A small residents' air quality group wants to measure particles, gas, temperature and humidity above its streets, where no mast stands. One member will build and fly a quadcopter that carries the sensors and a mobile phone, which passes the readings on over the phone network. It flies on dry days in light wind and lands on paving. The builder has hand tools and a soldering iron, and buys the rest.

The group already owns some units that must be used:

- an autopilot, 82 x 50 x 16 mm, which needs shelter from vibration
- a GPS and compass puck, 54 mm across and 14 mm high
- a microcontroller board, 68.6 x 53.3 mm, with the Uno R3 holes
- a charger for three-cell packs, 11.1 V

Phones differ between members, so the holder must suit several. The battery must change without tools. The motors must not start by accident while someone handles the leads. The aircraft travels on a low car shelf, and may be partly taken down for that.

| Need | Target or limit |
|---|---|
| Number built | 1 a year |
| Frame size, motor to motor across the diagonal | 450 mm |
| Span over turning blades | at most 750 mm |
| Height ready to fly | at most 350 mm |
| Height packed | at most 270 mm |
| Mass without phone | at most 1.5 kg |
| Phone carried | 0.2 kg, up to 162 x 79 mm, 8 to 12 mm thick |
| Full lift | at least twice the flying weight |
| Flight on one charge, with phone | at least 5 minutes |
| Landing shock | three times the flying weight, on two corners |
| Bought and made parts, without phone and owned units | about €900 |

## Design

**What 1.7 kg asks of each corner**

At the mass limit, the aircraft and phone weigh 1.7 kg, or 16.7 N. Each rotor carries 4.2 N in a hover and must reach 8.3 N for twice the weight. I design each motor seat for 10 N. A landing at three times the weight on two legs puts 1.7 x 9.81 x 3 / 2 = 25 N on each. I also allow for a 5 N knock on the GPS puck, since people will lift the aircraft past it.

**Blades and motors inside 750 mm**

With 450 mm between opposite motors, neighbours stand 318 mm apart. A 12 inch propeller would span 450 + 305 = 755 mm, which is too wide. A 9 inch one, 230 mm across, spans 680 mm and leaves 88 mm between discs. A 10 inch one fits too, but for the same lift torque rises with diameter, about a tenth here, and the motor has none to spare.

That motor is a stock 2306 outrunner of 1,700 rpm per volt, or 5.6 mN m per ampere. At 25 A, less 1 A of idle current, it gives 0.135 N m. I estimate that the propeller needs about that at 10,000 rpm, where it lifts about 9 N. The autopilot therefore caps its outputs at 73%, or 8.1 V. Hover torque is about 0.135 x 4.2 / 9 = 0.063 N m, against 0.10 N m rated. The propeller sits directly on the bell, so there is no reducer, and the motor's own two ball bearings guide the rotor; the lower one takes the thrust.

**Two plates with the battery between them**

Arms bolted to one plate would load their screws in tension: 10 N x 170 mm over screw rows 22.5 mm apart is 76 N. I clamp the arm roots between two plates 36 mm apart instead. The same moment becomes 47 N in the plane of each plate. The space between takes the battery: a 4 mm pad and a 26 mm pack leave 6 mm for the strap, and 1.5 mm under the arms' roots for sliding the pack out.

The lower plate is also the power board, with plus on one copper face and minus on the other. A separate distribution board would add weight and need its own place. The top plate carries no copper, but comes from the same board shop in the same 1.6 mm FR4.

**Arms and legs without a mould**

Four arms and four legs a year can't pay for a mould. Carbon tubes would need clamps at both ends. I have both pieces sintered in PA12, which allows lattice, gussets and screw posts in one piece, and have them laid so that their length lies in the layers. The arm is 11 mm deep. Where its root gussets end, 137 mm from the motor, two 3.6 mm rails and a 2.4 mm spine carry 1.37 N m: 1,370 / (9.6 x 11² / 6) = 7 MPa, which is low for PA12, with its strength of about 45 MPa. Brass inserts take the M2.5 screws. Two red arms show the pilot the front.

Each leg shares the arm's lower screws, so it needs no fastening of its own.

**Where the payload goes**

On top, a 64 mm high box would cover the autopilot's ports, or need a frame of its own above them. So the phone and sensors hang below. From the plate at 136 mm the stack takes 16 mm of standoff, two 3 mm plywood plates 23 mm apart, 15 mm of standoff, and the box with its clips. That leaves 5 mm above the ground. Longer legs would give more, but also a longer lever on the same screws.

The pack's centre lies 24.5 mm behind the middle, against the box, hub and mast in front. A rubber stop fixes that place every time the pack goes in.

**A clamp for several phones**

Straps would cross the screen. Instead, four captive screws draw the lower plate up from a 23 mm gap to 19 mm. Between two 6 mm foam pads that suits phones 12 to 8 mm thick, with 1 mm of squeeze at either end. End posts stand 162.6 mm apart and side posts 80.5 mm, or 79.6 mm if their corners turn inward. The plates are laser-cut plywood, which needs no tooling.

The end posts reach 4 mm below the upper pad, so a phone dips under them as it slides in. An 8 mm phone presses the lower foam 1 mm. A 12 mm phone would press it 5 mm, so the screws must first be backed off by another 3 mm. With 16 mm screws that would leave only 2 mm of thread engaged, and phone and box could drop in flight if nobody tightened them again. I use 18 mm ones, which keep 4 mm, and 6 mm ones from below, so that their tips stay 1 mm apart at the 19 mm gap. Until the screws are tightened a 12 mm phone lies 2 mm loose, so that must be done before take-off.

**A bought box for the sensors**

A sintered box would be priced by the room it takes in the powder, and would still need clips and a seal. The €900 aim settles it: I use a clip-lid food box and cut its openings by hand. The microcontroller stands inside on a printed carrier. The sensors sit on a small printed board outside the lid, in moving air.

**Keeping the autopilot calm and the compass far away**

Foam alone would let the autopilot creep. Four hollow silicone balls carry a cradle, and four solid ones press on the autopilot's corners. The mount bridges the USB hub. How much vibration still gets through isn't shown: it has to be read from the autopilot's log of a first hover, and the balls changed for others if it is too much.

The compass has another problem. Supply leads under the power board, 7.2 mm apart with 72 A in them, make about 54 µT at the top plate, 44 mm above them, which is as much as the Earth's own field. At 169 mm above them it is about 4 µT. Hence a mast: a 4 mm carbon rod in aluminium fittings. A 5 N knock 140 mm above its socket gives 700 / 6.3 = 111 MPa, which a carbon rod stands, as it bears some 1,000 MPa in bending. The lower fitting lifts out of its block after one set screw is loosened, which brings the packed height down.

**Current and leads**

Full throttle takes about 18 A per motor, 72 A in all. The 3.3 Ah pack, with three cells to suit the group's charger, gives 3.3 x 35 = 115 A. Its XT60 plugs are rated for 60 A, and 120 A for 10 s, so full throttle is for seconds only. The main leads are 12 AWG and those to the speed controllers 16 AWG. Each 40 A controller is tied under its arm, with three phase leads running along the arm to the motor.

The motor path has no fuse, since a blown one would drop the aircraft. The sensor box has an inline plug, so it comes off without soldering. A short in its thin lead, or in the spare outlet's, could start a fire. So a 0.5 A fuse for the box and a 10 A blade fuse for the outlet sit on the power board itself, between its plus face and each lead's pad, where they protect the whole lead. A safety button holds the motor outputs off.

**Building and servicing it**

1. Solder the two fuses to the lower plate. Hang standoffs and power module under it. Fit the arms, already carrying motors and controllers, with their legs. Solder the supply leads to the plate while it can be reached.
2. Add mast foot and receiver, and close the frame with the top plate.
3. Add hub, mount, dampers, cradle and autopilot.
4. Hang the phone holder, then the box, whose lower wall has holes for the driver.
5. Fit the mast, the remaining leads and the battery. The propellers go on after the motor directions are tested, with the battery unplugged again.

The battery slides out to the rear once two straps are open and one plug is parted.

**Check against the brief**

- Number built: met; no piece made for it needs a mould or die.
- Frame size: met, 450 mm.
- Span: met, 680 mm of at most 750 mm.
- Height ready to fly: met, 315 mm over the puck, of 350 mm.
- Height packed: met, about 232 mm over the autopilot's leads, of 270 mm, with the mast out and its own leads unplugged.
- Mass: to be weighed. The first estimate is 1.25 kg; a count piece by piece gives about 1.36 kg.
- Phone: length and width met, with 0.6 - 0.2 = 0.4 mm of play each way at worst, since the posts' screws can shift in their holes. Sliding in a 12 mm phone is to be tested.
- Full lift: to be tested. The estimate is 4 x 9 / 16.7 = 2.2 times, with the motors at their peak torque.
- Flight time: to be tested. 80% of 3.3 Ah at an estimated 22 A in a hover gives 7.2 minutes.
- Landing shock: to be tested. The legs flex, and with 5 mm below it the box can touch in a hard landing. Their stress and sag at 25 N each must be worked out first; if the sag uses up the 5 mm, the legs must become stiffer or longer.
- Cost: not costed. The food box, stock motors and tool-free processes serve it, but prices for all pieces must be added up before ordering, and the dearest changed if they pass €900.

Two more points stay open until the group answers. The box's cable openings let rain in: is landing at the first drops enough, or must they be sealed? And only parting the battery plug isolates the supply: will that do, or is a switch wanted?

design.py (build123d, millimetres) builds the pieces and their assembly, and ends with product, the parts list, where each made piece names the folder of its shop programs. Its other words: bodies: what moves as one, the first standing still; joins: how the copies of a body hold; joints: a tree, each at 0 in the pose drawn; holds_by: the pair that keeps a setting, or hand, or load; lifted: off the floor for this move; stops: copies that meet at the end of a range; cables: drawn only; order: each copy with the way it comes from, and how far; show: about six seconds of the product at work; bends: pressed aside as the other moves; in_place: wound, tied or threaded where it sits; yearly: how many are made in a year; spec: the ratings, loads, sizes and flows of such a product; turn: leaves its place by turning; drives: what moves each axis; tools: tool points with their payload; balances: it walks, flies, swims or balances. Part 1 of 3:

FILE: design.py
"""Survey quadcopter: a 450 mm kit frame with a phone holder and an air quality sensor slung under it."""

import math

from build123d import *


# Frame
MOTOR_R = 225
ARM_ANGLES = (45, 135, 225, 315)  # the two red arms are the front, toward +y
LEG_H = 136
BOARD_T = 1.6
ROOT_H = 36
DECK = LEG_H + BOARD_T
ARM_TOP = DECK + ROOT_H
ROOF = ARM_TOP + BOARD_T
DRAFT, ROOT_R = 1, 0.5  # the taper of walls, and the radius in inside corners
M2_CLEAR, M2_5_CLEAR, M3_CLEAR, PRINTED_M3 = 2.2, 2.7, 3.2, 3.4
GRIP = 0.04  # of a socket on its plug

# Arm: x from the aircraft's centre, z down from its top face
ARM_START, PAD_HALF, PAD_T = 28, 12, 4.5
POST_X, POST_END, POST_GAP, GUSSET_END = 50.5, 66, 13, 88
ARM_DEPTH, ARM_EDGE, ARM_BLEND = 11, 1, 1.2
WAIST_X, WAIST_HALF, FLANK_R = 126, 11.5, 600
SEAT_R = math.hypot(MOTOR_R - WAIST_X, WAIST_HALF + FLANK_R) - FLANK_R
SEAT_T, SEAT_POCKET, SEAT_BORE, RAMP = 5, 2.8, 8, (184, 208)
RAIL, RIB, SEAT_RIM, SEAT_RIB = 3.6, 2.4, 2.6, 1.7
LATTICE_START, LATTICE_PITCH, LATTICE_BAYS = 75, 24, 5
INNER_SCREW, OUTER_SCREW = (32.5, 8), (55, 10.3)
ARM_SCREWS = [(x, side * y) for x, y in (INNER_SCREW, OUTER_SCREW) for side in (1, -1)]
INSERT_D, INSERT_ROOM = 3.5, 1.5  # the hole for an M2.5 heat-set insert, and its depth beyond it
INSERT_L, SHORT_INSERT_L = 6, 4  # in the posts and in the pad
SHORT_INSERT_SEATS = [Pos(x, y, 0) for x, y in ARM_SCREWS[:2]]
INSERT_SEATS = [Pos(x, y, z) * Rot(turn, 0, 0) for z, turn in ((0, 0), (-ROOT_H, 180)) for x, y in ARM_SCREWS[2:]]
OVAL_X, OVAL = 43.5, (19, 13)
MOTOR_PCD, MOTOR_PCD_WIDE = 16, 19  # standard 16 and 19 mm motor patterns
FOOT_T, FOOT_H = 4.6, 51
FOOT_OUTLINE = ((203, -4), (243, -4), (224, -FOOT_H), (206, -FOOT_H))
FOOT_WINDOWS = (((210.5, -6.5), (236, -6.5), (228.5, -22.5), (212.3, -28.5)), ((213, -35.3), (223, -31.3), (218, -46), (213.6, -46)))
FOOT_DIMPLES, DIMPLE_D = ((226, -28), (208.8, -31.5)), 2.4

# Leg: x from the aircraft's centre, z from the floor
LEG_W, LEG_FLANGE, LEG_WEB, LEG_LEAN = 11, 2.2, 3, 2
LEG_WINDOW_FLANGE, LEG_WINDOW_START = 3, 67  # beside the two windows, where there is no web
LEG_OUTER = ((141, 5), (131, 70), (106.5, 111), (67.5, 137))
LEG_INNER = ((134, 0), (123, 65), (99, 101), (62, 123.5))
LEG_TOE, LEG_HEEL = (146.5, 2), (47, 127.5)
LEG_RIBS = ((134, 43, 8), (125, 73, 20), (105, 104, 42), (86, 119, 57))  # x, z and slant
LEG_HEAD_POCKET = ((49.6, 129), (63.4, 125.4), (63.4, 132.3), (49.6, 132.3))
LEG_PAD_HALF, LEG_PAD_T, LEG_PAD_X, LEG_SCREW_HOLE = 14, 3.4, (47, 66), 2.8
LEG_TONGUE_X = 41  # the pad's inner end, which takes an inward push on the foot
LEG_GUSSETS, LEG_GUSSET_T = ((48.4, 127.7), (64.5, 122.9)), 2  # x and lowest z, on each side of the screws

# Frame plates
CORE_HALF, CORE_CORNER, TAB_HALF, TAB_END = 57, 38, 28, 88
STRAP_YS, STRAP_W, STRAP_T = (-67, 5), 20, 1.2  # fingers reach one on the rear tab and the other between the arms
SIDE_WINDOW_X, SIDE_WINDOW = 42, (11, 28)
ESC_PAD = (36, 3.6)  # along and across each arm
MAIN_PADS = ((-9, 43), (-18.5, 43))  # plus and minus
SPARE_PADS = ((52, -14), (52, -7))  # plus and minus
SENSOR_PADS = ((-51, 18), (-51, 22))  # plus and minus
# The plus pads of spare socket and sensor box are cut off from the copper face, and fed through a fuse on top of the plate
FUSE_HOLDER, FUSE_HOLDER_AT, BLADE_FUSE = (6.8, 16.3, 8.5), (52, 5), (3.6, 10.9, 8)
FUSE_PINS = [(x, y) for x in (-1.7, 1.7) for y in (-4.96, 4.96)]
FUSE_HOLES = [(FUSE_HOLDER_AT[0] + x, FUSE_HOLDER_AT[1] + y) for x, y in FUSE_PINS]
SENSOR_FUSE, SENSOR_FUSE_AT = (2.7, 6.1, 2.7), (-51, 12)
MAIN_HOLE, ESC_HOLE, SENSOR_HOLE = 3, 1.8, 1  # plated, for 12, 16 and 24 AWG wire
HANGERS = [(x, y) for x in (-9, 9) for y in (-30, 30)]  # y
LOBE_END, LOBE_HALF, TOP_WAIST = 59.5, 15, 46
MOUNT_SCREWS = [(x, y) for x in (-9, 9) for y in (-9, 9)]
POST_L, POST_AF = 16, 5.5  # M3 standoffs

# Motor, from its mounting face
BELL_D, BASE_D, BASE_T = 27.8, 25, 3.4
BELL_Z, CAP_Z, PROP_SEAT, SHAFT_TOP = 3.9, 12.2, 15.5, 30
SHAFT_D, STUD_D, SHAFT_END = 4, 5, 1.9
BEARING_D, BEARING_W, BEARING_Z = 9, 4, (3, 8.4)
STATOR_D, STATOR_BORE, STACK, STATOR_Z = 23, 11, 6, 5.2
TEETH, TOOTH_W, POLES, AIR_GAP, FLUX_WALL = 12, 1.8, 14, 0.25, 0.8
SPOKES = 6

# Propeller, 9 x 4.5 inch, for an M5 shaft
HUB_D, HUB_H, HUB_BORE, BLADE_LAND = 16, 7, 5.1, 0.8
BLADE = (  # radius, chord, twist, thickness, leading edge ahead of the axis, height
    (5.5, 10, 8, 3.6, 5, 3.7),
    (16, 14, 22, 3.2, 6, 4),
    (29, 22, 27, 2.7, 8.5, 4.4),
    (43, 26, 23, 2.4, 10, 4.4),
    (57, 25, 18, 2.1, 10, 4),
    (72, 22, 14, 1.9, 8.5, 3.4),
    (87, 18, 12, 1.6, 6.5, 2.7),
    (101, 13.5, 10, 1.4, 4.5, 2),
    (115, 8, 9, 1.2, 2, 1.2),
)
PROP_ANGLES = (102, 80, 62, 5)

# Speed controller, along its arm
ESC_X, ESC_L, ESC_W, ESC_H, SLEEVE = 119, 62, 24, 8, 0.4
BULLET_D, BULLET_L, BULLET_PITCH = 4.4, 11, 6.5
TIE_X, TIE_W, TIE_T = 127, 2.5, 1

# Battery and power module
BATTERY, BATTERY_Y, BATTERY_PAD_T = (42, 105, 26), -24.5, 4
STOP_D, STOP_H = 10, 6  # the pack slides in against a rubber bumper, which keeps the aircraft's balance
STOP_Y = BATTERY_Y + (BATTERY[1] + STOP_D) / 2
MODULE, MODULE_AT = (21, 23, 9), (-10.5, -45)
XT60, XT60_NOSE, XT60_PITCH = (15.6, 8, 16), 7.5, 7.2
XT60_GRIP, XT60_GRIP_AT = (8, 0.8, 5), 11.5  # the recess for a finger, from the plug's mouth
PLUG_TIE_Y = -82
PLUG_MOUTH_Y = PLUG_TIE_Y - XT60_GRIP_AT
MAIN_LEAD_D = 4.4  # 12 AWG

# Autopilot on its mount, and the units round it
PILOT, PILOT_CORNER, PILOT_SEAM, PILOT_WALL = (50, 82, 16), 6, 5, 1.2
PILOT_PORTS = [(x, y) for x in (-13, 0, 13) for y in (-24, -12, 0, 12)]
SERVO_PLUG, SERVO_XS, SERVO_Z = (2.6, 14, 7.8), (-12, -8, -2, 2, 8, 12), 7.5
PORT_PLUG, PORT_DEPTH = (7.4, 2.8, 5.4), 4  # 1.25 mm pitch
PORTS_USED = ((13, -24), (-13, -12), (-13, -24), (-13, 0))  # power, GPS, safety button, buzzer
# Four damping balls lean inward between the ears of mount and cradle. Heights count from the middle of the balls' lower seats
DAMPER_AT, DAMPER_LEAN, MOUNT_H = (28.5, 55), 15, 17
DAMPER_D, DAMPER_H, DAMPER_NECK, DAMPER_HEAD, DAMPER_TAIL = 14, 7.5, 6.5, (9, 4.5), (8.5, 1.8)
DAMPER_WALL = 1.1
CORNERS = [(sx, sy) for sx in (-1, 1) for sy in (-1, 1)]
DAMPERS = [Pos(sx * DAMPER_AT[0], sy * DAMPER_AT[1]) * Rot(0, -sx * DAMPER_LEAN, 0) for sx, sy in CORNERS]
EAR_D, EAR_T, EAR_KNEE = 12, 2, 6.5
MOUNT_CROWN, MOUNT_DECK, MOUNT_ARM_ROOT = (9, 5), (32, 90), (4, 30)  # lengths along y
MOUNT_FOOT, MOUNT_WALL, MOUNT_FLOOR, MOUNT_WINDOW, MOUNT_WINDOW_Y = 30, 2, 3, (18, 20), 29
CRADLE_DECK, CRADLE_ARM_ROOT, CRADLE_WINDOW, PILOT_PAD_T = (30, 78), (8, 18), (12, 44), 8  # lengths along y
# Four more balls stand on the cradle and press on the autopilot's corners, so that it can't creep or turn on its foam
BUFFER_D, BUFFER_CENTRE, BUFFER_SEAT, BUFFER_IN = 11, 4, 15.5, 10
BUFFER_STEM, BUFFER_BARB, BUFFER_LUG = 4, 5.4, 9
BUFFERS = [damper * Pos(0, -sy * BUFFER_IN, BUFFER_SEAT) for damper, (_, sy) in zip(DAMPERS, CORNERS)]
MOUNT_Z = ROOF + MOUNT_H
PILOT_PAD_Z = MOUNT_Z + DAMPER_H + EAR_T
PILOT_Z = PILOT_PAD_Z + PILOT_PAD_T
USB_HUB, USB_HUB_Y, USB_HUB_PAD_T = (86, 32, 8), 34, 3
USB_HUB_Z = ROOF + USB_HUB_PAD_T + USB_HUB[2] / 2
USB_A = (12, 4.5, 12)  # USB-A shell
HUB_CAP, HUB_TIE_X, HUB_TIE_W, HUB_TIE_Y = 3, 22.8, 3.6, 7.6
BLUE_PORT_X, REAR_PORT_X, END_PORT_Y = 18, 24, 8
RECEIVER, RECEIVER_AT, RECEIVER_PLUG, RECEIVER_PORT_Y = (22, 38, 14), (-15, 69), (14, 5, 14), 14
BUZZER_D, BUZZER_H, BUZZER_AT = 20, 6, (33, 0)

# Mast
MAST_AT, MAST_D, MAST_L = (12, 72), 4, 150
MAST_FLANGE, MAST_FLANGE_T, MAST_FLANGE_R = (25, 27), 2.5, 3
MAST_BLOCK, MAST_BLOCK_H, MAST_BLOCK_R, MAST_EDGE = 14, 17, 1.5, 0.5
MAST_SLEEVE_D, MAST_SLEEVE_H, MAST_SOCKET = 11.5, 13, 20
SPIGOT_BORE, SPIGOT_D, SPIGOT_L, SPIGOT_ROOM = 8, 7.9, 10, 0.5  # the sleeve lifts out of the block with its mast, for transport
BLOCK_SET_Z, SLEEVE_SET_Z, MAST_BORE, SET_SCREW_L = 12, 6.5, 4.1, 3
MAST_FLANGE_HOLES = [(x, y) for x in (-6.5, 6.5) for y in (-10, 10)]  # y
MAST_SCREWS = [(MAST_AT[0] + x, MAST_AT[1] + y) for x, y in MAST_FLANGE_HOLES]
MAST_SLEEVE_Z = DECK + MAST_BLOCK_H
MAST_Z = MAST_SLEEVE_Z + MAST_SLEEVE_H - MAST_SOCKET
DISH_D, DISH_T, DISH_H, DISH_BOSS_D, DISH_CONE_D, DISH_SOCKET, DISH_SET_Z = 39, 2, 12, 10, 15, 9, 3
DISH_Z = MAST_Z + MAST_L - DISH_SOCKET
MAST_SLEEVE_PROFILE = (  # diameter and height, from the socket's mouth
    (MAST_SLEEVE_D - 2 * MAST_EDGE, MAST_SLEEVE_H), (MAST_SLEEVE_D, MAST_SLEEVE_H - MAST_EDGE), (MAST_SLEEVE_D, 0))
SPIGOT_PROFILE = ((SPIGOT_D, 0), (SPIGOT_D, MAST_EDGE - SPIGOT_L), (SPIGOT_D - 2 * MAST_EDGE, -SPIGOT_L))
PUCK_SEAT_PROFILE = (
    (DISH_BOSS_D - 1, 0), (DISH_BOSS_D, 0.5), (DISH_BOSS_D, 2 * DISH_SET_Z), (DISH_CONE_D, DISH_H - DISH_T),
    (DISH_D - 1, DISH_H - DISH_T), (DISH_D, DISH_H - DISH_T + 0.5), (DISH_D, DISH_H))
MAST_MOUTH = MAST_BORE + 0.7
PUCK_D, PUCK_H, PUCK_SEAM, PUCK_WALL = 54, 14, 4.5, 1.2
BUTTON_Z, BUTTON_D, BUTTON_SIDE, BUTTON_TILT = 248, 6, 130, -12
BUTTON_OUT = (MAST_D + BUTTON_D) / 2 + 0.02

# Phone holder, for a phone up to 162 x 79 and 8 to 12 thick. Four screws turn captive in the upper plate and draw the lower one up, to a gap of 19.
# The phone slides in from one end
PLY_T, PLY_W, UPPER_L, LOWER_L, PHONE_GAP = 3, 95, 178, 156, 23
UPPER_Z = LEG_H - POST_L - PLY_T
LOWER_Z = UPPER_Z - PHONE_GAP - PLY_T
CLAMPS, SHORT_POST_L = [(x, y) for x in (-71, 71) for y in (-43, 43)], 15
FENCES, FENCE_L = [(x, y) for x in (-84.5, 84.5) for y in (-20, 20)], 10
LEG_NOTCH_X, LEG_NOTCH_R, LEG_NOTCH_DEPTH = 52, 14, 4.5
FLANGE_D = 6.9  # of ISO 7380-2 screws, which spread their load on plywood and on the box's wall
PHONE_PAD = (150, 76, 6)

# Sensor box, a clip-lid food box as sold, whose holes and windows are drilled and cut by hand: z from its mouth toward the lid, y up, x toward the front
BOX_L, BOX_H, BOX_DEPTH, BOX_CORNER, BOX_HEEL, BOX_WALL, BOX_DRAFT = 88, 64, 66, 13, 7, 1.2, 2
BOX_X, BOX_Y = -10.5, 22
BOX_FLANGE, BOX_FLANGE_Z, BOX_LIP_Z = 4.4, -6.4, -9.2
BOX_POSTS = [(x, y) for x in (-29, -50) for y in (BOX_Y + 12, BOX_Y - 12)]
ACCESS_D = 7.5  # under each standoff, for its screw and the driver
BOX_TOP = LOWER_Z - SHORT_POST_L
BOX_Z = BOX_TOP - BOX_H / 2 * math.cos(math.radians(BOX_DRAFT))
BOX_PLANE = Plane((BOX_X, BOX_Y, BOX_Z), (0, 1, 0), (math.cos(math.radians(BOX_DRAFT)), 0, -math.sin(math.radians(BOX_DRAFT))))  # its upper wall lies level
LID_SKIRT, LID_SKIRT_Z, LID_SHOULDER, LID_DOME, LID_H, LID_WALL = 6.2, -8.2, 0.4, 2.3, 9, 1.4
SEAL_T, SEAL_GAP, SEAL_OUT, SEAL_W = 2.5, 1.7, 1, 3  # sponge, squeezed by a third
LID_STOPS, LID_STOP, LID_STOP_GAP = (-21, 21), (1.1, 3), 0.5  # ribs that meet the flange
# Each clip is snapped on a bar of the container, and its nose drops behind a bead of the lid. Places are outward from the mouth, and along z
CLIP_L, CLIP_T, CLIP_TAIL, CLIP_PLAY = 24, 1.5, 9, 0.2
CLIP_BAY = CLIP_L + 3 * CLIP_PLAY
HINGE_AT, HINGE_D, HINGE_LUG = (2.7, -10.6), 3, 1.5  # bar and lugs
KNUCKLE_T, KNUCKLE_MOUTH, KNUCKLE_TURN = 1.2, 2.3, 25
BEAD_OUT, BEAD_R, BEAD_H, NOSE_R, NOSE_RAMP = 4.5, 0.8, 0.5, 0.5, 48
BEAD_Z = LID_SHOULDER + BEAD_H - BEAD_R
CLIP_SWINGS = (30, 111)  # the upper one to the plywood, the lower one to the box's wall
WIRE_WAY_AT, WIRE_WAY = (-2, 4), (22, 9)
POWER_HOLE_AT, POWER_HOLE_D = (30, -8), 5
GROMMET_D, GROMMET_FLANGE, BOX_LEAD_D = 8, 1.5, 2.4  # it grips the lead
INLINE, INLINE_NOSE, INLINE_TAIL = (7.4, 3.8, 15), 8, 6  # keyed plug in the box's supply lead
USB_WINDOW, USB_WINDOW_R = 14, 2

# Boards in and on the box, in the box's x and y
MCU, MCU_GAP = (68.6, 53.3), 5
MCU_SCREWS = ((20.3, 24.1), (19.1, -24.1), (-31.8, 19.1), (-31.8, -8.9))  # the Uno R3 hole pattern, from the board's middle
CARRIER_BOSS, CARRIER_BAR, CARRIER_T, CARRIER_HUB = 7, 5, 2, (-7, 3)
PIN_PLUG_L, PIN_W, PIN_L = 14, 0.64, 6  # in the board's VIN and GND sockets
MCU_Z = BOX_WALL + MCU_GAP - BOX_DEPTH
USB_B_Y, USB_B, USB_B_FACE = 9.5, (16, 12, 11), 40
USB_B_Z = MCU_Z + BOARD_T + USB_B[2] / 2
USB_WINDOW_AT = (USB_B_Y, USB_B_Z + 0.7)
SENSOR_BOARD, SENSOR_BOARD_Y, SENSOR_GAP = (76, 52), -4, 3
SENSOR_SCREWS = [(x, y) for x in (-30, 30) for y in (-21.5, 17)]
SENSOR_Z = LID_H + SENSOR_GAP
PIN_PITCH = 2.54
HEADER_HOLE, CLIMATE_HOLE = 1.1, 0.9  # plated, for the 0.64 square pins of 2.54 mm headers and the humidity sensor's 0.5 ones
SOCKET_Y, SOCKET_H = MCU[1] / 2 - 2.5, 8.5
SOCKET_Z = MCU_Z + BOARD_T + SOCKET_H
# Sockets in use, in the Uno R3 order: pitches from the board's rear end, and the strip, -1 on the supply jack's side
MCU_PINS = {"A2": (5, -1), "A1": (6, -1), "VIN": (9, -1), "VIN GND": (10, -1), "GND": (11, -1), "5V": (12, -1), "D3": (5, 1), "D11": (13.6, 1)}
SOCKETS = {name: (pitches * PIN_PITCH - MCU[0] / 2, side) for name, (pitches, side) in MCU_PINS.items()}
PIN_PLUG_X = (SOCKETS["VIN"][0] + SOCKETS["VIN GND"][0]) / 2
DUST, DUST_AT, DUST_SCREW_X, DUST_LATCHES = (46, 17.6, 23), (-2, -19), 17, (6.5, 20)
DUST_SCREWS = [(DUST_AT[0] + s * DUST_SCREW_X, DUST_AT[1]) for s in (1, -1)]
ADAPTER, ADAPTER_AT, ADAPTER_GAP, ADAPTER_PINS_AT = (46, 19), (-2, -19.7), 5, (15.5, -27.8)  # carries the particle sensor, and brings its plug out to a row of pins
DUST_Z = ADAPTER_GAP + BOARD_T
CLIMATE, CLIMATE_AT, CLIMATE_LIFT = (15, 20, 7.5), (29.5, -15.5), 3  # placed by its row of pins
CLIMATE_TAB_T, CLIMATE_SCREW_AT = 1.6, (CLIMATE_AT[0], CLIMATE_AT[1] + CLIMATE[1] + 5)
GAS, GAS_AT, GAS_POST_AT, GAS_PINS_AT, GAS_CAN_AT = (32, 22, 1.2), (-7, 9.5), (5, 17), (-20, 8), (-2, 4)

UP = (Align.CENTER, Align.CENTER, Align.MIN)
DOWN = (Align.CENTER, Align.CENTER, Align.MAX)


def drafted(sketch, way, length, angle=DRAFT):
    """Prisms from the faces of a sketch, narrowing along way."""
    prisms = []
    for face in sketch.faces():
        prism = Solid.extrude(face, Vector(way) * length)
        walls = [f for f in prism.faces() if abs(f.normal_at().dot(Vector(way))) < 0.5]
        prisms.append(prism.draft(walls, Plane(face.center(), z_dir=way), angle))
    return prisms


# ---------------------------------------------------------------- arm

def arm_half(x):
    """Half the arm's width at x."""
    return WAIST_HALF + FLANK_R - math.sqrt(FLANK_R**2 - (x - WAIST_X) ** 2)


def arm_plan(plane):
    shoulder_x = MOTOR_R - SEAT_R * (MOTOR_R - WAIST_X) / (FLANK_R + SEAT_R)
    root, shoulder = arm_half(POST_END), arm_half(shoulder_x)
    with BuildSketch(plane) as plan:
        with BuildLine():
            for s in (1, -1):
                Polyline((ARM_START, s * (PAD_HALF - 4)), (ARM_START + 2.5, s * PAD_HALF), (POST_X - 4, s * PAD_HALF), (POST_X - 1, s * root), (POST_END, s * root))
                ThreePointArc((POST_END, s * root), (WAIST_X, s * WAIST_HALF), (shoulder_x, s * shoulder))
            Line((ARM_START, PAD_HALF - 4), (ARM_START, 4 - PAD_HALF))
            ThreePointArc((shoulder_x, shoulder), (MOTOR_R + SEAT_R, 0), (shoulder_x, -shoulder))
        make_face()
    return plan.sketch


def arm_lattice():
    """The triangular windows between spine, rails and diagonals."""
    nodes = [LATTICE_START + k * LATTICE_PITCH for k in range(LATTICE_BAYS + 1)]
    step, first = LATTICE_PITCH / 2, POST_END - 0.4
    rail = lambda x: (x, arm_half(x) - RAIL + RIB / 2)
    cells = [((first, 0), (nodes[0], 0), rail(first)), (rail(first), (nodes[0], 0), rail(nodes[0] + step))]
    cells += [((x, 0), (x + LATTICE_PITCH, 0), rail(x + step)) for x in nodes[:-1]]
    cells += [(rail(x - step), (x, 0), rail(x + step)) for x in nodes[1:]]
    with BuildSketch() as lattice:
        for cell in cells:
            with BuildSketch(mode=Mode.PRIVATE) as window:
                Polygon(*cell, align=None)
                offset(amount=-RIB / 2, kind=Kind.INTERSECTION)
                fillet(window.vertices(), 0.7)
            add(window.sketch)
        mirror(about=Plane.XZ)
    return drafted(lattice.sketch, (0, 0, -1), ARM_DEPTH, 0.7)


def arm_seat_pockets():
    with BuildSketch() as pockets:
        with Locations((MOTOR_R, 0)):
            Circle(SEAT_R - SEAT_RIM)
            Circle(SEAT_BORE / 2 + SEAT_RIB, mode=Mode.SUBTRACT)
            with PolarLocations((MOTOR_PCD + MOTOR_PCD_WIDE) / 4, 4, 45):
                SlotCenterToCenter((MOTOR_PCD_WIDE - MOTOR_PCD) / 2, M3_CLEAR + 2 * SEAT_RIB + 0.6, mode=Mode.SUBTRACT)
            with PolarLocations(SEAT_R - 4, 4, 45):
                Rectangle(8, SEAT_RIB, mode=Mode.SUBTRACT)
    with BuildSketch() as shoulder:  # between the last diagonals and the seat
        node = LATTICE_START + LATTICE_BAYS * LATTICE_PITCH + RIB
        Polygon((node, 0), (node + 11, -14.5), (MOTOR_R, -14.5), (MOTOR_R, 14.5), (node + 11, 14.5), align=None)
        with Locations((MOTOR_R, 0)):
            Circle(SEAT_R - SEAT_RIM + SEAT_RIB, mode=Mode.SUBTRACT)
        fillet(shoulder.vertices(), 0.7)
    return drafted(pockets.sketch, (0, 0, -1), SEAT_POCKET, 2) + drafted(shoulder.sketch, (0, 0, -1), SEAT_POCKET + 0.8, 2)


def arm_top_holes():
    """Holes that open to the top face: cable oval, motor slots and vents."""
    with BuildSketch() as oval:
        with Locations((OVAL_X, 0)):
            SlotOverall(*OVAL)
    with BuildSketch() as seat:
        with Locations((MOTOR_R, 0)):
            with PolarLocations((MOTOR_PCD + MOTOR_PCD_WIDE) / 4, 4, 45):
                SlotCenterToCenter((MOTOR_PCD_WIDE - MOTOR_PCD) / 2, M3_CLEAR + 0.2)
            with GridLocations(1, 25, 1, 2):
                Circle(3.2)
    with BuildPart() as holes:
        add(drafted(oval.sketch, (0, 0, -1), PAD_T))
        add(drafted(seat.sketch, (0, 0, -1), SEAT_T))
        with Locations((MOTOR_R, 0)):
            Cone(SEAT_BORE / 2 - 0.15, SEAT_BORE / 2, -FOOT_WINDOWS[0][0][1], align=DOWN)
    return holes.solids()


def arm_foot_windows(side):
    """Windows and dimples of the foot, from its middle plane out to one side."""
    reach = FOOT_T
    with BuildSketch(Plane.XZ) as windows:
        for corners in FOOT_WINDOWS:
            Polygon(*corners, align=None)
        fillet(windows.vertices(), 1.2)
        offset(amount=reach * math.tan(math.radians(DRAFT)))
    with BuildPart() as cuts:
        add(drafted(Pos(0, side * reach, 0) * windows.sketch, (0, -side, 0), reach))
        with Locations(*[Plane((x, side * 1.1, z), z_dir=(0, side, 0)) for x, z in FOOT_DIMPLES]):
            Cone(DIMPLE_D / 2, DIMPLE_D / 2 + reach / 50, reach - 1.1, align=UP)
    return cuts.solids()


def make_arm():
    below = -ROOT_H - 1
    with BuildPart() as foot:
        with BuildSketch(Plane.XZ) as side:
            Polygon(*FOOT_OUTLINE, align=None)
            fillet(side.vertices().group_by(Axis.Y)[0], 3)
        extrude(amount=FOOT_T, both=True)
        with BuildSketch(Plane.YZ):
            Polygon((-FOOT_T / 2, 0), (0.55 - FOOT_T / 2, -FOOT_H - 1), (FOOT_T / 2 - 0.55, -FOOT_H - 1), (FOOT_T / 2, 0), align=None)
        extrude(amount=MOTOR_R + SEAT_R, mode=Mode.INTERSECT)
    with BuildPart() as arm:
        plan = arm_plan(Plane.XY.offset(-ARM_EDGE))
        add(drafted(plan, (0, 0, -1), ROOT_H))
        with BuildSketch(Plane.XZ) as depth:  # along the arm: posts, arch, beam, ramp, motor seat, and the pad at the root
            Polygon((POST_END + 1.4, -ROOT_H), (POST_END + 3, -ARM_DEPTH), (RAMP[0], -ARM_DEPTH), (RAMP[1], -SEAT_T), (MOTOR_R + 25, -SEAT_T), (MOTOR_R + 25, 0), (0, 0), (0, -PAD_T), (POST_X, -PAD_T), (POST_X + 0.6, -ROOT_H), align=None)
            fillet(depth.vertices().filter_by_position(Axis.X, POST_END + 2, RAMP[1]), GUSSET_END - POST_END - 2)
        extrude(amount=25, both=True, mode=Mode.INTERSECT)
        fillet([e for e in arm.edges() if e.center().X > GUSSET_END and e.center().Z < -PAD_T and e.geom_type != GeomType.LINE], ARM_BLEND)
        add(drafted(plan, (0, 0, 1), ARM_EDGE, 25))
        add(foot.part)
        with BuildSketch(Plane.XY.offset(below)) as gap:  # between the two posts
            with Locations(((POST_X + POST_END) / 2 - 3, 0)):
                Rectangle(POST_END - POST_X + 6, POST_GAP)
        add(drafted(gap.sketch, (0, 0, 1), -below - PAD_T, 0.6), mode=Mode.SUBTRACT)
        with BuildSketch(Plane.XY.offset(below)) as arch:
            Polygon((POST_END - 4, -POST_GAP / 2), (POST_END, -POST_GAP / 2), (POST_END, -12.1), (GUSSET_END + 2, -10.6), (GUSSET_END + 2, 10.6), (POST_END, 12.1), (POST_END, POST_GAP / 2), (POST_END - 4, POST_GAP / 2), align=None)
        add(drafted(arch.sketch, (0, 0, 1), -below - ARM_DEPTH, 0.6), mode=Mode.SUBTRACT)
        for cuts in (arm_lattice(), arm_seat_pockets(), arm_top_holes(), arm_foot_windows(1), arm_foot_windows(-1)):
            add(cuts, mode=Mode.SUBTRACT)
        with Locations(*INSERT_SEATS, *SHORT_INSERT_SEATS):
            Cylinder(INSERT_D / 2, INSERT_L + INSERT_ROOM, align=DOWN, mode=Mode.SUBTRACT)
    return arm.part


# ---------------------------------------------------------------- leg

def leg_flank(points, lean, inset=0):
    """A chain of tangent arcs through the points, moved toward the aircraft's centre by inset."""
    way, arcs = Vector(0, 1).rotate(Axis.Z, lean), []
    for a, b in zip(points, points[1:]):
        arc = Edge.make_tangent_arc(a, way, b)
        arcs.append(Edge.make_three_point_arc(*[arc @ t + (arc % t).rotate(Axis.Z, 90) * inset for t in (0, 0.5, 1)]))
        way = arc % 1
    return arcs


def leg_outline():
    with BuildSketch() as outline:
        with BuildLine():
            add(leg_flank(LEG_OUTER, LEG_LEAN) + leg_flank(LEG_INNER, LEG_LEAN))
            Polyline(LEG_INNER[-1], LEG_HEEL, (LEG_HEEL[0], LEG_OUTER[-1][1]), LEG_OUTER[-1])
            Polyline(LEG_INNER[0], (LEG_TOE[0], 0), LEG_TOE, LEG_OUTER[0])
        make_face()
    return outline.sketch


def leg_bays(flange, which):
    """Some of the bays between the leg's flanges and cross ribs, counted from the foot up."""
    outer, inner = leg_flank(LEG_OUTER, LEG_LEAN, flange), leg_flank(LEG_INNER, LEG_LEAN, -flange)
    with BuildSketch() as bays:
        with BuildLine():
            add(outer + inner)
            Line(outer[0] @ 0, inner[0] @ 0)
            Line(outer[-1] @ 1, inner[-1] @ 1)
        make_face()
        with Locations(*[Location((x, z), slant) for x, z, slant in LEG_RIBS]):
            Rectangle(24, LEG_FLANGE, mode=Mode.SUBTRACT)
        with Locations((LEG_WINDOW_START, LEG_H)):
            Rectangle(24, 48, align=(Align.MAX, Align.CENTER), mode=Mode.SUBTRACT)
    with BuildSketch() as chosen:
        add(bays.faces().sort_by(Axis.Y)[which])
        fillet([v for edge in chosen.edges().filter_by(GeomType.LINE) for v in edge.vertices()], 1.2)
    return chosen.faces()


def make_leg():
    with BuildSketch() as head:
        Polygon(*LEG_HEAD_POCKET, align=None)
        fillet(head.vertices(), 0.8)
    bays, half = [head.face(), *leg_bays(LEG_FLANGE, slice(3)), *leg_bays(LEG_WINDOW_FLANGE, slice(3, 5))], LEG_W / 2
    with BuildPart() as leg:
        for s in (1, -1):
            add(drafted(Plane.XZ * leg_outline(), (0, s, 0), half))
        with Locations((0, 0, LEG_H)):
            Box(2 * MOTOR_R, 2 * LEG_W, 10, align=UP, mode=Mode.SUBTRACT)
        for s in (1, -1):
            for k, bay in enumerate(bays):  # four pockets, then two windows
                cut = drafted(Pos(0, s * half, 0) * (Plane.XZ * bay), (0, -s, 0), half - LEG_WEB / 2 * (k < 4), 1.5)[0]
                if k < 4:
                    cut = cut.fillet(ROOT_R, cut.faces().sort_by(Axis((0, 0, 0), (0, s, 0)))[0].edges())
                add(cut, mode=Mode.SUBTRACT)
        start, end = LEG_PAD_X
        ear, root = (start, end - 0.3, -0.04), (LEG_TONGUE_X + 0.1, end, 0.06)
        for y, (inner, outer, thick) in ((-LEG_PAD_HALF, ear), (-half, root), (0, (LEG_TONGUE_X, end + 0.1, 0.13)), (half, root), (LEG_PAD_HALF, ear)):  # the pad under the arm's posts
            with BuildSketch(Plane.XZ.offset(y)):
                with Locations((inner, LEG_H)):
                    Rectangle(outer - inner, LEG_PAD_T + thick, align=(Align.MIN, Align.MAX))
        loft(ruled=True)
        for s in (1, -1):
            for x, low in LEG_GUSSETS:
                for y, z, thick in ((half - 0.2, low, LEG_GUSSET_T), (LEG_PAD_HALF - 0.5, LEG_H - LEG_PAD_T + 0.2, LEG_GUSSET_T - 0.3)):
                    with BuildSketch(Plane.XZ.offset(s * y)):
                        with Locations((x, z)):
                            Rectangle(thick, LEG_H - 1 - z, align=(Align.CENTER, Align.MIN))
                loft(ruled=True)
        with Locations(*[(x, y, LEG_H) for x, y in ARM_SCREWS[2:]]):
            Cylinder(LEG_SCREW_HOLE / 2, LEG_PAD_T + 1, align=DOWN, mode=Mode.SUBTRACT)
    return leg.part


# ---------------------------------------------------------------- frame plates

def lower_plate_outline():
    quarter = ((CORE_HALF, CORE_CORNER), (CORE_CORNER, CORE_HALF), (TAB_HALF, CORE_HALF), (TAB_HALF, TAB_END - 4), (TAB_HALF - 4, TAB_END))
    half = [*quarter, *[(-x, y) for x, y in quarter[::-1]]]
    with BuildSketch() as plate:
        Polygon(*half, *[(-x, -y) for x, y in half], align=None)
        fillet(plate.vertices(), 3)
        with Locations((SIDE_WINDOW_X, 0), (-SIDE_WINDOW_X, 0)):
            RectangleRounded(*SIDE_WINDOW, 3, mode=Mode.SUBTRACT)
        with Locations(*[(s * (BATTERY[0] + STRAP_T) / 2, y) for s in (1, -1) for y in STRAP_YS]):
            SlotOverall(STRAP_W + 4, 3, rotation=90, mode=Mode.SUBTRACT)
        with Locations(*[(x + s * (wide + TIE_T) / 2, y) for wide, (x, y) in ((MODULE[0], MODULE_AT), (XT60[0], (0, PLUG_TIE_Y))) for s in (1, -1)]):
            SlotOverall(TIE_W + 2.5, 2, rotation=90, mode=Mode.SUBTRACT)
    return plate.sketch


def on_arms(points):
    """Points given along and across an arm, on all four arms."""
    return [tuple(Vector(x, y).rotate(Axis.Z, angle))[:2] for angle in ARM_ANGLES for x, y in points]


LOWER_PLATE_HOLES = [(p, M2_5_CLEAR) for p in on_arms(ARM_SCREWS[2:]) + MAST_SCREWS] + [(p, M3_CLEAR) for p in HANGERS]
WIRE_HOLES = [(p, d) for pads, d in ((MAIN_PADS, MAIN_HOLE), (on_arms([(ESC_PAD[0], s * ESC_PAD[1]) for s in (1, -1)]), ESC_HOLE), (SPARE_PADS, ESC_HOLE), (FUSE_HOLES, ESC_HOLE), (SENSOR_PADS, SENSOR_HOLE)) for p in pads]
TOP_PLATE_HOLES = [(p, M2_5_CLEAR) for p in on_arms(ARM_SCREWS)] + [(p, M3_CLEAR) for p in MOUNT_SCREWS]
SENSOR_BOARD_HOLES = [(p, M3_CLEAR) for p in (*SENSOR_SCREWS, GAS_POST_AT)] + [(p, M2_CLEAR) for p in (*DUST_SCREWS, CLIMATE_SCREW_AT)]


def drilled_sheet(outline, thickness, holes=()):
    with BuildPart() as sheet:
        extrude(outline, amount=thickness, dir=(0, 0, 1))
        for (x, y), d in holes:
            with Locations((x, y, thickness)):
                Hole(d / 2)
    return sheet.part


def make_lower_plate():
    return drilled_sheet(lower_plate_outline(), BOARD_T, LOWER_PLATE_HOLES + WIRE_HOLES)


def top_plate_outline():
    with BuildSketch() as plate:
        with BuildLine():
            for angle in ARM_ANGLES:
                corner = lambda turn, y: Vector(LOBE_END, y).rotate(Axis.Z, angle + turn)
                Line(corner(0, -LOBE_HALF), corner(0, LOBE_HALF))
                ThreePointArc(corner(0, LOBE_HALF), Vector(TOP_WAIST, 0).rotate(Axis.Z, angle + 45), corner(90, -LOBE_HALF))
        make_face()
        fillet(plate.vertices(), 3)
        with PolarLocations(OVAL_X, 4, 45):
            SlotOverall(17, 10, mode=Mode.SUBTRACT)
        with PolarLocations(TOP_WAIST - 7.5, 4):
            SlotOverall(24, 5, rotation=90, mode=Mode.SUBTRACT)
        with PolarLocations(TOP_WAIST / 2 + 2, 4):
            SlotOverall(21, 9, rotation=90, mode=Mode.SUBTRACT)
    return plate.sketch


def make_top_plate():
    return drilled_sheet(top_plate_outline(), BOARD_T, TOP_PLATE_HOLES)


# ---------------------------------------------------------------- propeller (bought)

def blade_line(row, side, stations=(0, 0.15, 0.35, 0.6, 0.8, 1)):
    """Points across the blade from its leading edge: side 1 is the back, -1 the face, 0 the camber line."""
    radius, chord, twist, thick, ahead, height = row
    points = []
    for s in stations:
        full = BLADE_LAND + (thick - BLADE_LAND) * s * (1 - s) * (5.4 - 3.4 * s)
        rise = (0.4 - s) * chord * math.sin(math.radians(twist)) + 0.16 * chord * (s * (1 - s) - 0.24)
        points.append(Vector(radius, ahead - s * chord * math.cos(math.radians(twist)), height + rise + side * full / 2))
    return points


def blade_section(row):
    back, face = blade_line(row, 1), blade_line(row, -1)
    with BuildLine() as section:
        Spline(*back)
        Line(back[-1], face[-1])
        Spline(*face[::-1])
        Line(face[0], back[0])
    return Face(section.wire())


def propeller_pockets():
    """Core the hub from below."""
    with BuildSketch() as pockets:
        Circle(HUB_D / 2 - 1.8)
        Circle(HUB_BORE / 2 + 2.1, mode=Mode.SUBTRACT)
        with PolarLocations(HUB_D / 4, 4, 45):
            Rectangle(HUB_D / 2, 1.4, mode=Mode.SUBTRACT)
    return drafted(pockets.sketch, (0, 0, 1), HUB_H - 2.4)


def make_propeller_ccw():
    with BuildPart() as blade:
        loft([blade_section(row) for row in BLADE])
    with BuildPart() as propeller:
        with BuildSketch(Plane.XZ) as hub:
            Polygon((0, 0), (HUB_D / 2 - 0.15, 0), (HUB_D / 2, HUB_H / 2), (HUB_D / 2 - 0.15, HUB_H), (0, HUB_H), align=None)
            fillet(hub.vertices().group_by(Axis.Y)[-1].sort_by(Axis.X)[-1], 0.8)
        revolve(axis=Axis.Z)
        with PolarLocations(0, 2):
            add(blade.part)
        add(propeller_pockets(), mode=Mode.SUBTRACT)
        Cylinder(HUB_BORE / 2, HUB_H, align=UP, mode=Mode.SUBTRACT)
    return propeller.part


def make_propeller_cw():
    with BuildPart() as propeller:
        add(mirror(make_propeller_ccw(), Plane.XZ, mode=Mode.PRIVATE))
    return propeller.part


# ---------------------------------------------------------------- motor (one bought unit

def tube(outside, bore, low, high):
    with BuildPart() as ring:
        with BuildSketch(Plane.XY.offset(low)):
            Circle(outside / 2)
            Circle(bore / 2, mode=Mode.SUBTRACT)
        extrude(amount=high - low)
    return ring.part


def make_motor_base():
    top = BEARING_Z[1] + BEARING_W
    with BuildPart() as base:
        with BuildSketch():
            Circle(BASE_D / 2)
            with PolarLocations(BASE_D / 2 + 0.5, 4):
                Circle(4.6, mode=Mode.SUBTRACT)  # cooling air, and the way out for the leads
        extrude(amount=BASE_T)
        chamfer(base.faces().sort_by(Axis.Z)[0].edges(), 0.8)
        Cylinder(STATOR_BORE / 2, top, align=UP)
        Cylinder(STATOR_BORE / 2 + 0.5, STATOR_Z, align=UP)  # shoulder for the stator
        Cylinder(BEARING_D / 2 - 0.6, top, align=UP, mode=Mode.SUBTRACT)  # step between the bearings
        Cylinder(BEARING_D / 2, BEARING_Z[0] + BEARING_W, align=UP, mode=Mode.SUBTRACT)
        with Locations((0, 0, top)):
            Cylinder(BEARING_D / 2, BEARING_W, align=DOWN, mode=Mode.SUBTRACT)
        with PolarLocations(MOTOR_PCD / 2, 4, 45):
            Cylinder(1.5, BASE_T, align=UP, mode=Mode.SUBTRACT)
    return base.part


def make_stator_core():
    with BuildPart() as core:
        with BuildSketch(Plane.XY.offset(STATOR_Z)):
            Circle(STATOR_D / 2)
            Circle(STATOR_D / 2 - 0.9, mode=Mode.SUBTRACT)
            with PolarLocations(STATOR_D / 2, TEETH, 180 / TEETH):
                Rectangle(3, 1.4, mode=Mode.SUBTRACT)  # slot openings
            with PolarLocations(STATOR_D / 4 - 0.2, TEETH):
                Rectangle(STATOR_D / 2 - 0.4, TOOTH_W)
            Circle(STATOR_BORE / 2 + 1.3)
            Circle(STATOR_BORE / 2, mode=Mode.SUBTRACT)
        extrude(amount=STACK)
    return core.part


def make_windings():
    inner, outer, overhang = STATOR_BORE / 2 + 1.5, STATOR_D / 2 - 1.2, 1.2
    with BuildPart() as coil:
        for x, wide in ((inner, 3.3), (outer, 4.4)):
            with BuildSketch(Plane.YZ.offset(x)):
                with Locations((0, STATOR_Z + STACK / 2)):
                    RectangleRounded(wide, STACK + 2 * overhang, 1.4)
        loft()
        with Locations((0, 0, STATOR_Z)):
            Box(STATOR_D, TOOTH_W, STACK, align=UP, mode=Mode.SUBTRACT)
    with BuildPart() as windings:
        with PolarLocations(0, TEETH):
            add(coil.part)
        add(tube(2 * outer - 0.6, 2 * outer - 3, BASE_T + 0.3, STATOR_Z - 0.6))  # the links between the coils
    return windings.part


def make_flux_ring():
    return tube(BELL_D, BELL_D - 2 * FLUX_WALL, BELL_Z, CAP_Z)


def make_magnets():
    outside, inside = BELL_D - 2 * FLUX_WALL, STATOR_D + 2 * AIR_GAP
    with BuildPart() as magnets:
        add(tube(outside, inside, STATOR_Z - 0.9, STATOR_Z + STACK + 0.4))
        with Locations((0, 0, STATOR_Z - 0.4)):  # the retainer ring stays below the gaps
            with PolarLocations(outside / 2, POLES):
                Box(4, 1, 2 * STACK, align=UP, mode=Mode.SUBTRACT)
    return magnets.part


def make_bell_cap():
    r, hub = BELL_D / 2, 5
    with BuildPart() as cap:
        with BuildSketch(Plane.XZ):
            Polygon((SHAFT_D / 2, CAP_Z + 0.2), (2.7, CAP_Z + 0.2), (2.7, CAP_Z + 0.7), (r - 2.2, CAP_Z + 0.7), (r - 2.2, CAP_Z), (r - FLUX_WALL, CAP_Z), (r, CAP_Z), (r, CAP_Z + 1.2), (r - 1.2, CAP_Z + 2.2), (hub, PROP_SEAT - 0.6), (hub, PROP_SEAT), (STUD_D / 2, PROP_SEAT), (STUD_D / 2, CAP_Z + 1.4), (SHAFT_D / 2, CAP_Z + 1.4), align=None)
        revolve(axis=Axis.Z)
        with BuildSketch() as windows:
            Circle(r - 2.3)
            Circle(hub + 0.4, mode=Mode.SUBTRACT)
            with PolarLocations(r / 2, SPOKES):
                Rectangle(r, 2.6, mode=Mode.SUBTRACT)
            fillet(windows.vertices(), 0.7)
        extrude(amount=PROP_SEAT, mode=Mode.SUBTRACT)
        with Locations((0, 0, PROP_SEAT)):
            with PolarLocations(hub - 0.5, 12):
                Box(2, 0.5, 0.5, mode=Mode.SUBTRACT)  # the knurl that drives the propeller
    return cap.part


def make_motor_shaft():
    with BuildPart() as shaft:
        with Locations((0, 0, SHAFT_END)):
            Cylinder(SHAFT_D / 2, CAP_Z, align=UP)
        with Locations((0, 0, SHAFT_TOP)):
            Cylinder(STUD_D / 2, SHAFT_TOP - CAP_Z - 1.4, align=DOWN)
        chamfer(shaft.edges().sort_by(Axis.Z)[-1], 0.4)
        Cylinder(1, SHAFT_TOP, align=UP, mode=Mode.SUBTRACT)
        Cylinder(1.25, SHAFT_END + 4, align=UP, mode=Mode.SUBTRACT)
    return shaft.part


def make_bearing_inner():
    return tube(5.6, SHAFT_D, 0, BEARING_W)


def make_bearing_outer():
    with BuildPart() as ring:
        add(tube(BEARING_D, 7.8, 0, BEARING_W))
        add(tube(8, 5.7, 0.3, BEARING_W - 0.3))  # balls between their shields
    return ring.part


def make_shaft_washer():
    return tube(5.6, SHAFT_D, BEARING_Z[0] - 0.3, BEARING_Z[0])


def make_shaft_ring():
    cord = BEARING_Z[0] - 0.3 - SHAFT_END
    with BuildPart() as ring:
        with Locations((0, 0, SHAFT_END + cord / 2)):
            Torus((SHAFT_D + cord) / 2, cord / 2)
    return ring.part


def make_shaft_screw():
    with BuildPart() as screw:
        with Locations((0, 0, SHAFT_END)):
            Cylinder(3, 1.4, align=DOWN)
            Cylinder(1.25, 4, align=UP)
        with BuildSketch():
            RegularPolygon(1, 6, major_radius=False)
        extrude(amount=SHAFT_END - 0.3, mode=Mode.SUBTRACT)
    return screw.part


# ---------------------------------------------------------------- speed controller (bought; x along the arm, z down from its top)

def make_esc_sleeve():
    with BuildPart() as sleeve:
        with BuildSketch(Plane.YZ):
            with Locations((0, -ESC_H / 2)):
                RectangleRounded(ESC_W, ESC_H, 2)
        extrude(amount=ESC_L / 2, both=True)
        chamfer([e for e in sleeve.edges() if abs(e.center().X) > ESC_L / 2 - 0.1], 1.2)  # shrunk over the ends
        with Locations((0, 0, -ESC_H / 2)):
            Box(ESC_L - 4, ESC_W - 2 * SLEEVE - 1.4, ESC_H - 2 * SLEEVE, mode=Mode.SUBTRACT)
            Box(ESC_L, 2 * BULLET_PITCH + BULLET_D + 0.6, BULLET_D + 0.2, mode=Mode.SUBTRACT)
    return sleeve.part


def make_esc_board():
    wide = ESC_W - 2 * SLEEVE - 1.4
    with BuildPart() as board:
        with Locations((2, 0, -SLEEVE)):
            Box(32, wide, 1, align=DOWN)  # heat plate
        with Locations((2, 0, -SLEEVE - 1)):
            with GridLocations(14, 7, 2, 3):
                Box(6, 5, 1.6, align=DOWN)  # six MOSFETs
        with Locations((4, 0, -SLEEVE - 2.6)):
            Box(48, wide, 1.4, align=DOWN)
        with Locations((0, 0, -SLEEVE - 4)):
            Box(7, 7, 1.2, align=DOWN)  # processor
            with Locations((14, 4), (14, -4)):
                Box(6, 6, ESC_H - 2 * SLEEVE - 4, align=DOWN)  # regulators
        with Locations((-23, 0, -ESC_H / 2)):
            Cylinder(3.1, 12, rotation=(0, 90, 0))  # input capacitor
    return board.part


def make_bullet():
    with BuildPart() as bullet:  # 3.5 mm bullet plug in its socket
        with BuildSketch(Plane.XY):
            Polygon((-3, 0), (-3, 1.2), (0, 1.2), (0, BULLET_D / 2), (5, BULLET_D / 2), (5, 1.75), (6.5, 1.75), (6.5, BULLET_D / 2), (BULLET_L, BULLET_D / 2), (BULLET_L, 0), align=None)
        revolve(axis=Axis.X)
    return bullet.part


def make_arm_tie():
    low = -ARM_DEPTH - ESC_H
    with BuildPart() as tie:
        with BuildSketch(Plane.YZ) as loop:
            Polygon((WAIST_HALF + 0.2, 0), (-WAIST_HALF - 0.2, 0), (-ESC_W / 2, -ARM_DEPTH), (-ESC_W / 2, low), (ESC_W / 2, low), (ESC_W / 2, -ARM_DEPTH), align=None)
            fillet(loop.vertices().group_by(Axis.Y)[0], 2)
            fillet(loop.vertices().group_by(Axis.Y)[-1], 1)
        with BuildSketch(Plane.YZ) as strap:
            offset(loop.sketch_local, TIE_T)
            add(loop.sketch_local, mode=Mode.SUBTRACT)
        extrude(strap.sketch, amount=TIE_W / 2, both=True)
        with Locations((0, -ESC_W / 2 - 1.8, -1.4)):
            Box(4.7, 3.6, 4.6)  # ratchet head
    return tie.part


# ---------------------------------------------------------------- supply

def make_battery():
    with BuildPart() as battery:
        Box(*BATTERY, align=UP)
        fillet(battery.edges().filter_by(Axis.Y), 2.5)
    return battery.part


def make_battery_pad():
    with BuildSketch() as pad:  # lies over the rear hangers' screw heads
        RectangleRounded(BATTERY[0] - 6, BATTERY[1] - 1, 2)
    return drilled_sheet(pad.sketch, BATTERY_PAD_T)


def make_battery_stop():
    with BuildPart() as stop:
        Cone(0.42 * STOP_D, STOP_D / 2, STOP_H, align=DOWN)
    return stop.part


def make_battery_strap():
    high = BOARD_T + BATTERY_PAD_T + BATTERY[2]
    with BuildPart() as strap:
        with BuildSketch(Plane.XZ) as loop:
            with Locations((0, high / 2)):
                RectangleRounded(BATTERY[0] + 2 * STRAP_T, high + 2 * STRAP_T, 2)
                RectangleRounded(BATTERY[0], high, 2 - STRAP_T, mode=Mode.SUBTRACT)
        extrude(amount=STRAP_W / 2, both=True)
    return strap.part


def make_power_module():
    with BuildPart() as module:
        Box(*MODULE, align=DOWN)
        fillet(module.edges().filter_by(Axis.Y), 2)
    return module.part


def closed_tie(corners, wide, head_at):
    """A cable tie drawn tight round the corners, which lie in its y and z."""
    with BuildPart() as tie:
        with BuildSketch(Plane.YZ) as loop:
            Polygon(*corners, align=None)
        with BuildSketch(Plane.YZ) as strap:
            offset(loop.sketch_local, TIE_T)
            add(loop.sketch_local, mode=Mode.SUBTRACT)
        extrude(strap.sketch, amount=wide / 2, both=True)
        with Locations((0, *head_at)):
            Box(wide + 2.2, 3.6, 4.6)  # ratchet head
    return tie.part


def make_module_tie():
    half, low = MODULE[0] / 2, -MODULE[2]
    return closed_tie(((-half, BOARD_T), (-half, low), (half, low), (half, BOARD_T)), TIE_W, (half + 1.8, low + 2))


def xt60_outline(inset=0):
    with BuildSketch() as outline:
        Rectangle(XT60[0] - 2 * inset, XT60[1] - 2 * inset)
        chamfer(outline.vertices().group_by(Axis.X)[0], 2.2 - inset / 2)  # the keyed side
    return outline.sketch


def xt60_grips(z):
    wide, deep, long = XT60_GRIP
    with BuildPart() as grips:
        with Locations(*[(0, s * XT60[1] / 2, z) for s in (1, -1)]):
            Box(wide, 2 * deep, long)
    return grips.solids()


def make_xt60_plug():
    with BuildPart() as plug:  # its mouth at z = 0, its leads at the top
        extrude(xt60_outline(), amount=XT60[2])
        extrude(xt60_outline(1), amount=XT60_NOSE, mode=Mode.SUBTRACT)
        with GridLocations(XT60_PITCH, 1, 2, 1):
            Cylinder(1.75, XT60_NOSE, align=UP)
        add(xt60_grips(XT60_GRIP_AT), mode=Mode.SUBTRACT)
    return plug.part

def make_xt60_socket():
    with BuildPart() as socket:  # its nose above z = 0, its leads at the bottom
        extrude(xt60_outline(), amount=XT60_NOSE - XT60[2])
        extrude(xt60_outline(1), amount=XT60_NOSE)
        with GridLocations(XT60_PITCH, 1, 2, 1):
            Cylinder(1.75 - GRIP / 2, XT60_NOSE, align=UP, mode=Mode.SUBTRACT)
        add(xt60_grips(XT60_NOSE - XT60_GRIP_AT), mode=Mode.SUBTRACT)
    return socket.part


def make_plug_tie():
    half, low = XT60[0] / 2, -XT60[1]
    return closed_tie(((-half, BOARD_T), (-half, low), (half, low), (half, BOARD_T)), TIE_W, (half + 1.8, low + 2))


def make_outlet_fuse():
    with BuildPart() as fuse:  # a blade fuse in its holder; z = 0 is the top of the lower plate
        Box(*FUSE_HOLDER, align=UP)
        with Locations((0, 0, FUSE_HOLDER[2])):
            Box(*BLADE_FUSE, align=UP)
        with Locations(*FUSE_PINS):
            Box(1.2, 0.8, BOARD_T + 1, align=DOWN)
    return fuse.part


def make_sensor_fuse():
    with BuildPart() as fuse:
        Box(*SENSOR_FUSE, align=UP)
    return fuse.part


def make_inline_plug():
    wide, thick, long = INLINE
    with BuildPart() as plug:  # JST RCY: its mouth at z = 0, its lead at the top
        Box(wide, thick, long, align=UP)
        add(inline_nose(GRIP), mode=Mode.SUBTRACT)
    return plug.part


def inline_nose(less=0):
    with BuildPart() as nose:
        Box(INLINE[0] - 1.4, INLINE[1] - 1.2 - less, INLINE_NOSE, align=UP)
        chamfer(nose.edges().filter_by(Axis.Z).group_by(Axis.X)[0], 0.7)  # the keyed side
    return nose.part


def make_inline_socket():
    with BuildPart() as socket:
        Box(INLINE[0] - 0.8, INLINE[1] - 0.6, INLINE_TAIL, align=DOWN)
        add(inline_nose())
    return socket.part


# ---------------------------------------------------------------- autopilot and its mount

def on_ear(out, up):
    """x and z of a point outward of a damper's axis, and up that axis from its lower seat."""
    return tuple(Vector(DAMPER_AT[0], 0) + Vector(out, up).rotate(Axis.Z, DAMPER_LEAN))[:2]


def winged_deck(deck, arm_root, ear_up, section):
    """A deck with an arm and a leaning ear for each damper. section: x and z of its right half, seen from the rear."""
    ear = Vector(on_ear(0, ear_up)[0], DAMPER_AT[1])
    with BuildPart() as plate:
        with BuildSketch(Plane.XZ):
            Polygon(*section, *[(-x, z) for x, z in section[::-1]], align=None)
        extrude(amount=DAMPER_AT[1] + EAR_D, both=True)
        with BuildSketch():
            RectangleRounded(*deck, 3)
            for sx, sy in CORNERS:
                root, tip = Vector(sx * arm_root[0], sy * arm_root[1]), Vector(sx * ear.X, sy * ear.Y)
                SlotCenterPoint((root + tip) / 2, tip, EAR_D)
        extrude(amount=MOUNT_H, both=True, mode=Mode.INTERSECT)
        with Locations(*[damper * Pos(0, 0, ear_up) for damper in DAMPERS]):
            Cylinder(DAMPER_NECK / 2, 2 * EAR_T, mode=Mode.SUBTRACT)
    return plate.part


def make_mount_plate():
    """A deep deck on a hollow foot. It reaches over the USB hub, and its four arms slope down to the dampers."""
    knee = on_ear(-EAR_KNEE, -EAR_T)
    with BuildPart() as mount:
        add(winged_deck(MOUNT_DECK, MOUNT_ARM_ROOT, -EAR_T / 2, (MOUNT_CROWN, on_ear(-EAR_KNEE, 0), on_ear(EAR_D, 0), on_ear(EAR_D, -EAR_T), knee)))
        with BuildSketch(Plane.XY.offset(-MOUNT_H)):
            RectangleRounded(MOUNT_FOOT, MOUNT_FOOT, 2 * MOUNT_WALL)
        extrude(amount=MOUNT_H + knee[1])
        with BuildSketch(Plane.XY.offset(MOUNT_FLOOR - MOUNT_H)):
            RectangleRounded(MOUNT_FOOT - 2 * MOUNT_WALL, MOUNT_FOOT - 2 * MOUNT_WALL, MOUNT_WALL)
            with GridLocations(1, 2 * MOUNT_WINDOW_Y, 1, 2):
                RectangleRounded(*MOUNT_WINDOW, 3)
        extrude(amount=2 * MOUNT_H, mode=Mode.SUBTRACT)
        with Locations(*[(x, y, MOUNT_FLOOR - MOUNT_H) for x, y in MOUNT_SCREWS]):
            Hole(PRINTED_M3 / 2, MOUNT_FLOOR)
    return mount.part


def make_cradle_plate():
    half, top = CRADLE_DECK[0] / 2, DAMPER_H + EAR_T
    section = ((half + 0.5, top), on_ear(-EAR_KNEE, top), on_ear(EAR_D, top), on_ear(EAR_D, DAMPER_H), on_ear(-EAR_KNEE - 0.5, DAMPER_H), (half - 0.5, DAMPER_H))
    with BuildPart() as cradle:
        add(winged_deck(CRADLE_DECK, CRADLE_ARM_ROOT, top - EAR_T / 2, section))
        with BuildSketch():
            RectangleRounded(*CRADLE_WINDOW, 3)
        extrude(amount=2 * top, mode=Mode.SUBTRACT)
        with Locations(*BUFFERS):  # a hollow lug for each buffer's stem and barb
            Cylinder(BUFFER_LUG / 2, BUFFER_SEAT - DAMPER_H, align=DOWN)
            Hole(BUFFER_STEM / 2, EAR_T)
            with Locations((0, 0, -EAR_T)):
                Cylinder(BUFFER_BARB / 2 + 0.3, DAMPER_H, align=DOWN, mode=Mode.SUBTRACT)
    return cradle.part


def make_damper():
    neck, bore, seat, top = DAMPER_NECK / 2, DAMPER_NECK / 2 - DAMPER_WALL, DAMPER_NECK / 2 + 1, DAMPER_H + EAR_T
    (head_d, head_h), (tail_d, tail_h) = DAMPER_HEAD, DAMPER_TAIL
    with BuildPart() as damper:  # z = 0 is the mount's seat
        with BuildSketch(Plane.XZ):
            with BuildLine():
                Polyline((bore, -EAR_T - tail_h), (neck, -EAR_T - tail_h), (tail_d / 2, -EAR_T - 0.6), (tail_d / 2, -EAR_T), (neck, -EAR_T), (neck, 0), (seat, 0))
                ThreePointArc((seat, 0), (DAMPER_D / 2, DAMPER_H / 2), (seat, DAMPER_H))
                Polyline((seat, DAMPER_H), (neck, DAMPER_H), (neck, top), (head_d / 2, top))
                TangentArc((head_d / 2, top), (bore, top + head_h), tangent=(0.2, 1))
                low, high = (seat - 0.2, DAMPER_WALL), (seat - 0.2, DAMPER_H - DAMPER_WALL)  # the hollow that makes it soft
                Polyline((bore, top + head_h), (bore, high[1]), high)
                ThreePointArc(high, (DAMPER_D / 2 - DAMPER_WALL, DAMPER_H / 2), low)
                Polyline(low, (bore, low[1]), (bore, -EAR_T - tail_h))
            make_face()
        revolve(axis=Axis.Z)
    return damper.part


def make_buffer():
    with BuildPart() as buffer:  # z = 0 is the top of its lug
        with Locations((0, 0, BUFFER_CENTRE)):
            Sphere(BUFFER_D / 2)
        split(bisect_by=Plane.XY, keep=Keep.TOP)
        Cylinder(BUFFER_STEM / 2, EAR_T, align=DOWN)
        with Locations((0, 0, -EAR_T)):
            Cone(BUFFER_STEM / 2 - 0.5, BUFFER_BARB / 2, 2.5, align=DOWN)
    return buffer.part


def make_autopilot_pad():
    with BuildSketch() as pad:
        RectangleRounded(CRADLE_DECK[0], CRADLE_DECK[1] - 2, 3)
    return drilled_sheet(pad.sketch, PILOT_PAD_T)


def autopilot_shell():
    wide, long, high = PILOT
    with BuildPart() as shell:
        with BuildSketch():
            RectangleRounded(wide, long, PILOT_CORNER)
        extrude(amount=high)
        chamfer(shell.faces().sort_by(Axis.Z)[-1].edges(), 2)
        with BuildSketch(Plane.XY.offset(PILOT_WALL)):
            RectangleRounded(wide - 2 * PILOT_WALL, long - 2 * PILOT_WALL, PILOT_CORNER - PILOT_WALL)
        extrude(amount=high - PILOT_WALL - 2.4, mode=Mode.SUBTRACT)
        with Locations(*[(x, y, high) for x, y in PILOT_PORTS]):
            Box(9.4, 4.4, 5, mode=Mode.SUBTRACT)
        with Locations((0, -long / 2, high - 3.6)):
            Box(13, 6, 2.2, mode=Mode.SUBTRACT)  # memory card slot
            Box(19, 0.8, 5.6, mode=Mode.SUBTRACT)  # and the recess round it
        with Locations((0, long / 2, SERVO_Z)):
            Box(36, 6, 11, mode=Mode.SUBTRACT)  # servo rail
        with Locations((wide / 2, -20, PILOT_SEAM + 0.4)):
            Box(6, 11, 6.4, mode=Mode.SUBTRACT)  # micro-USB port
    return shell.part
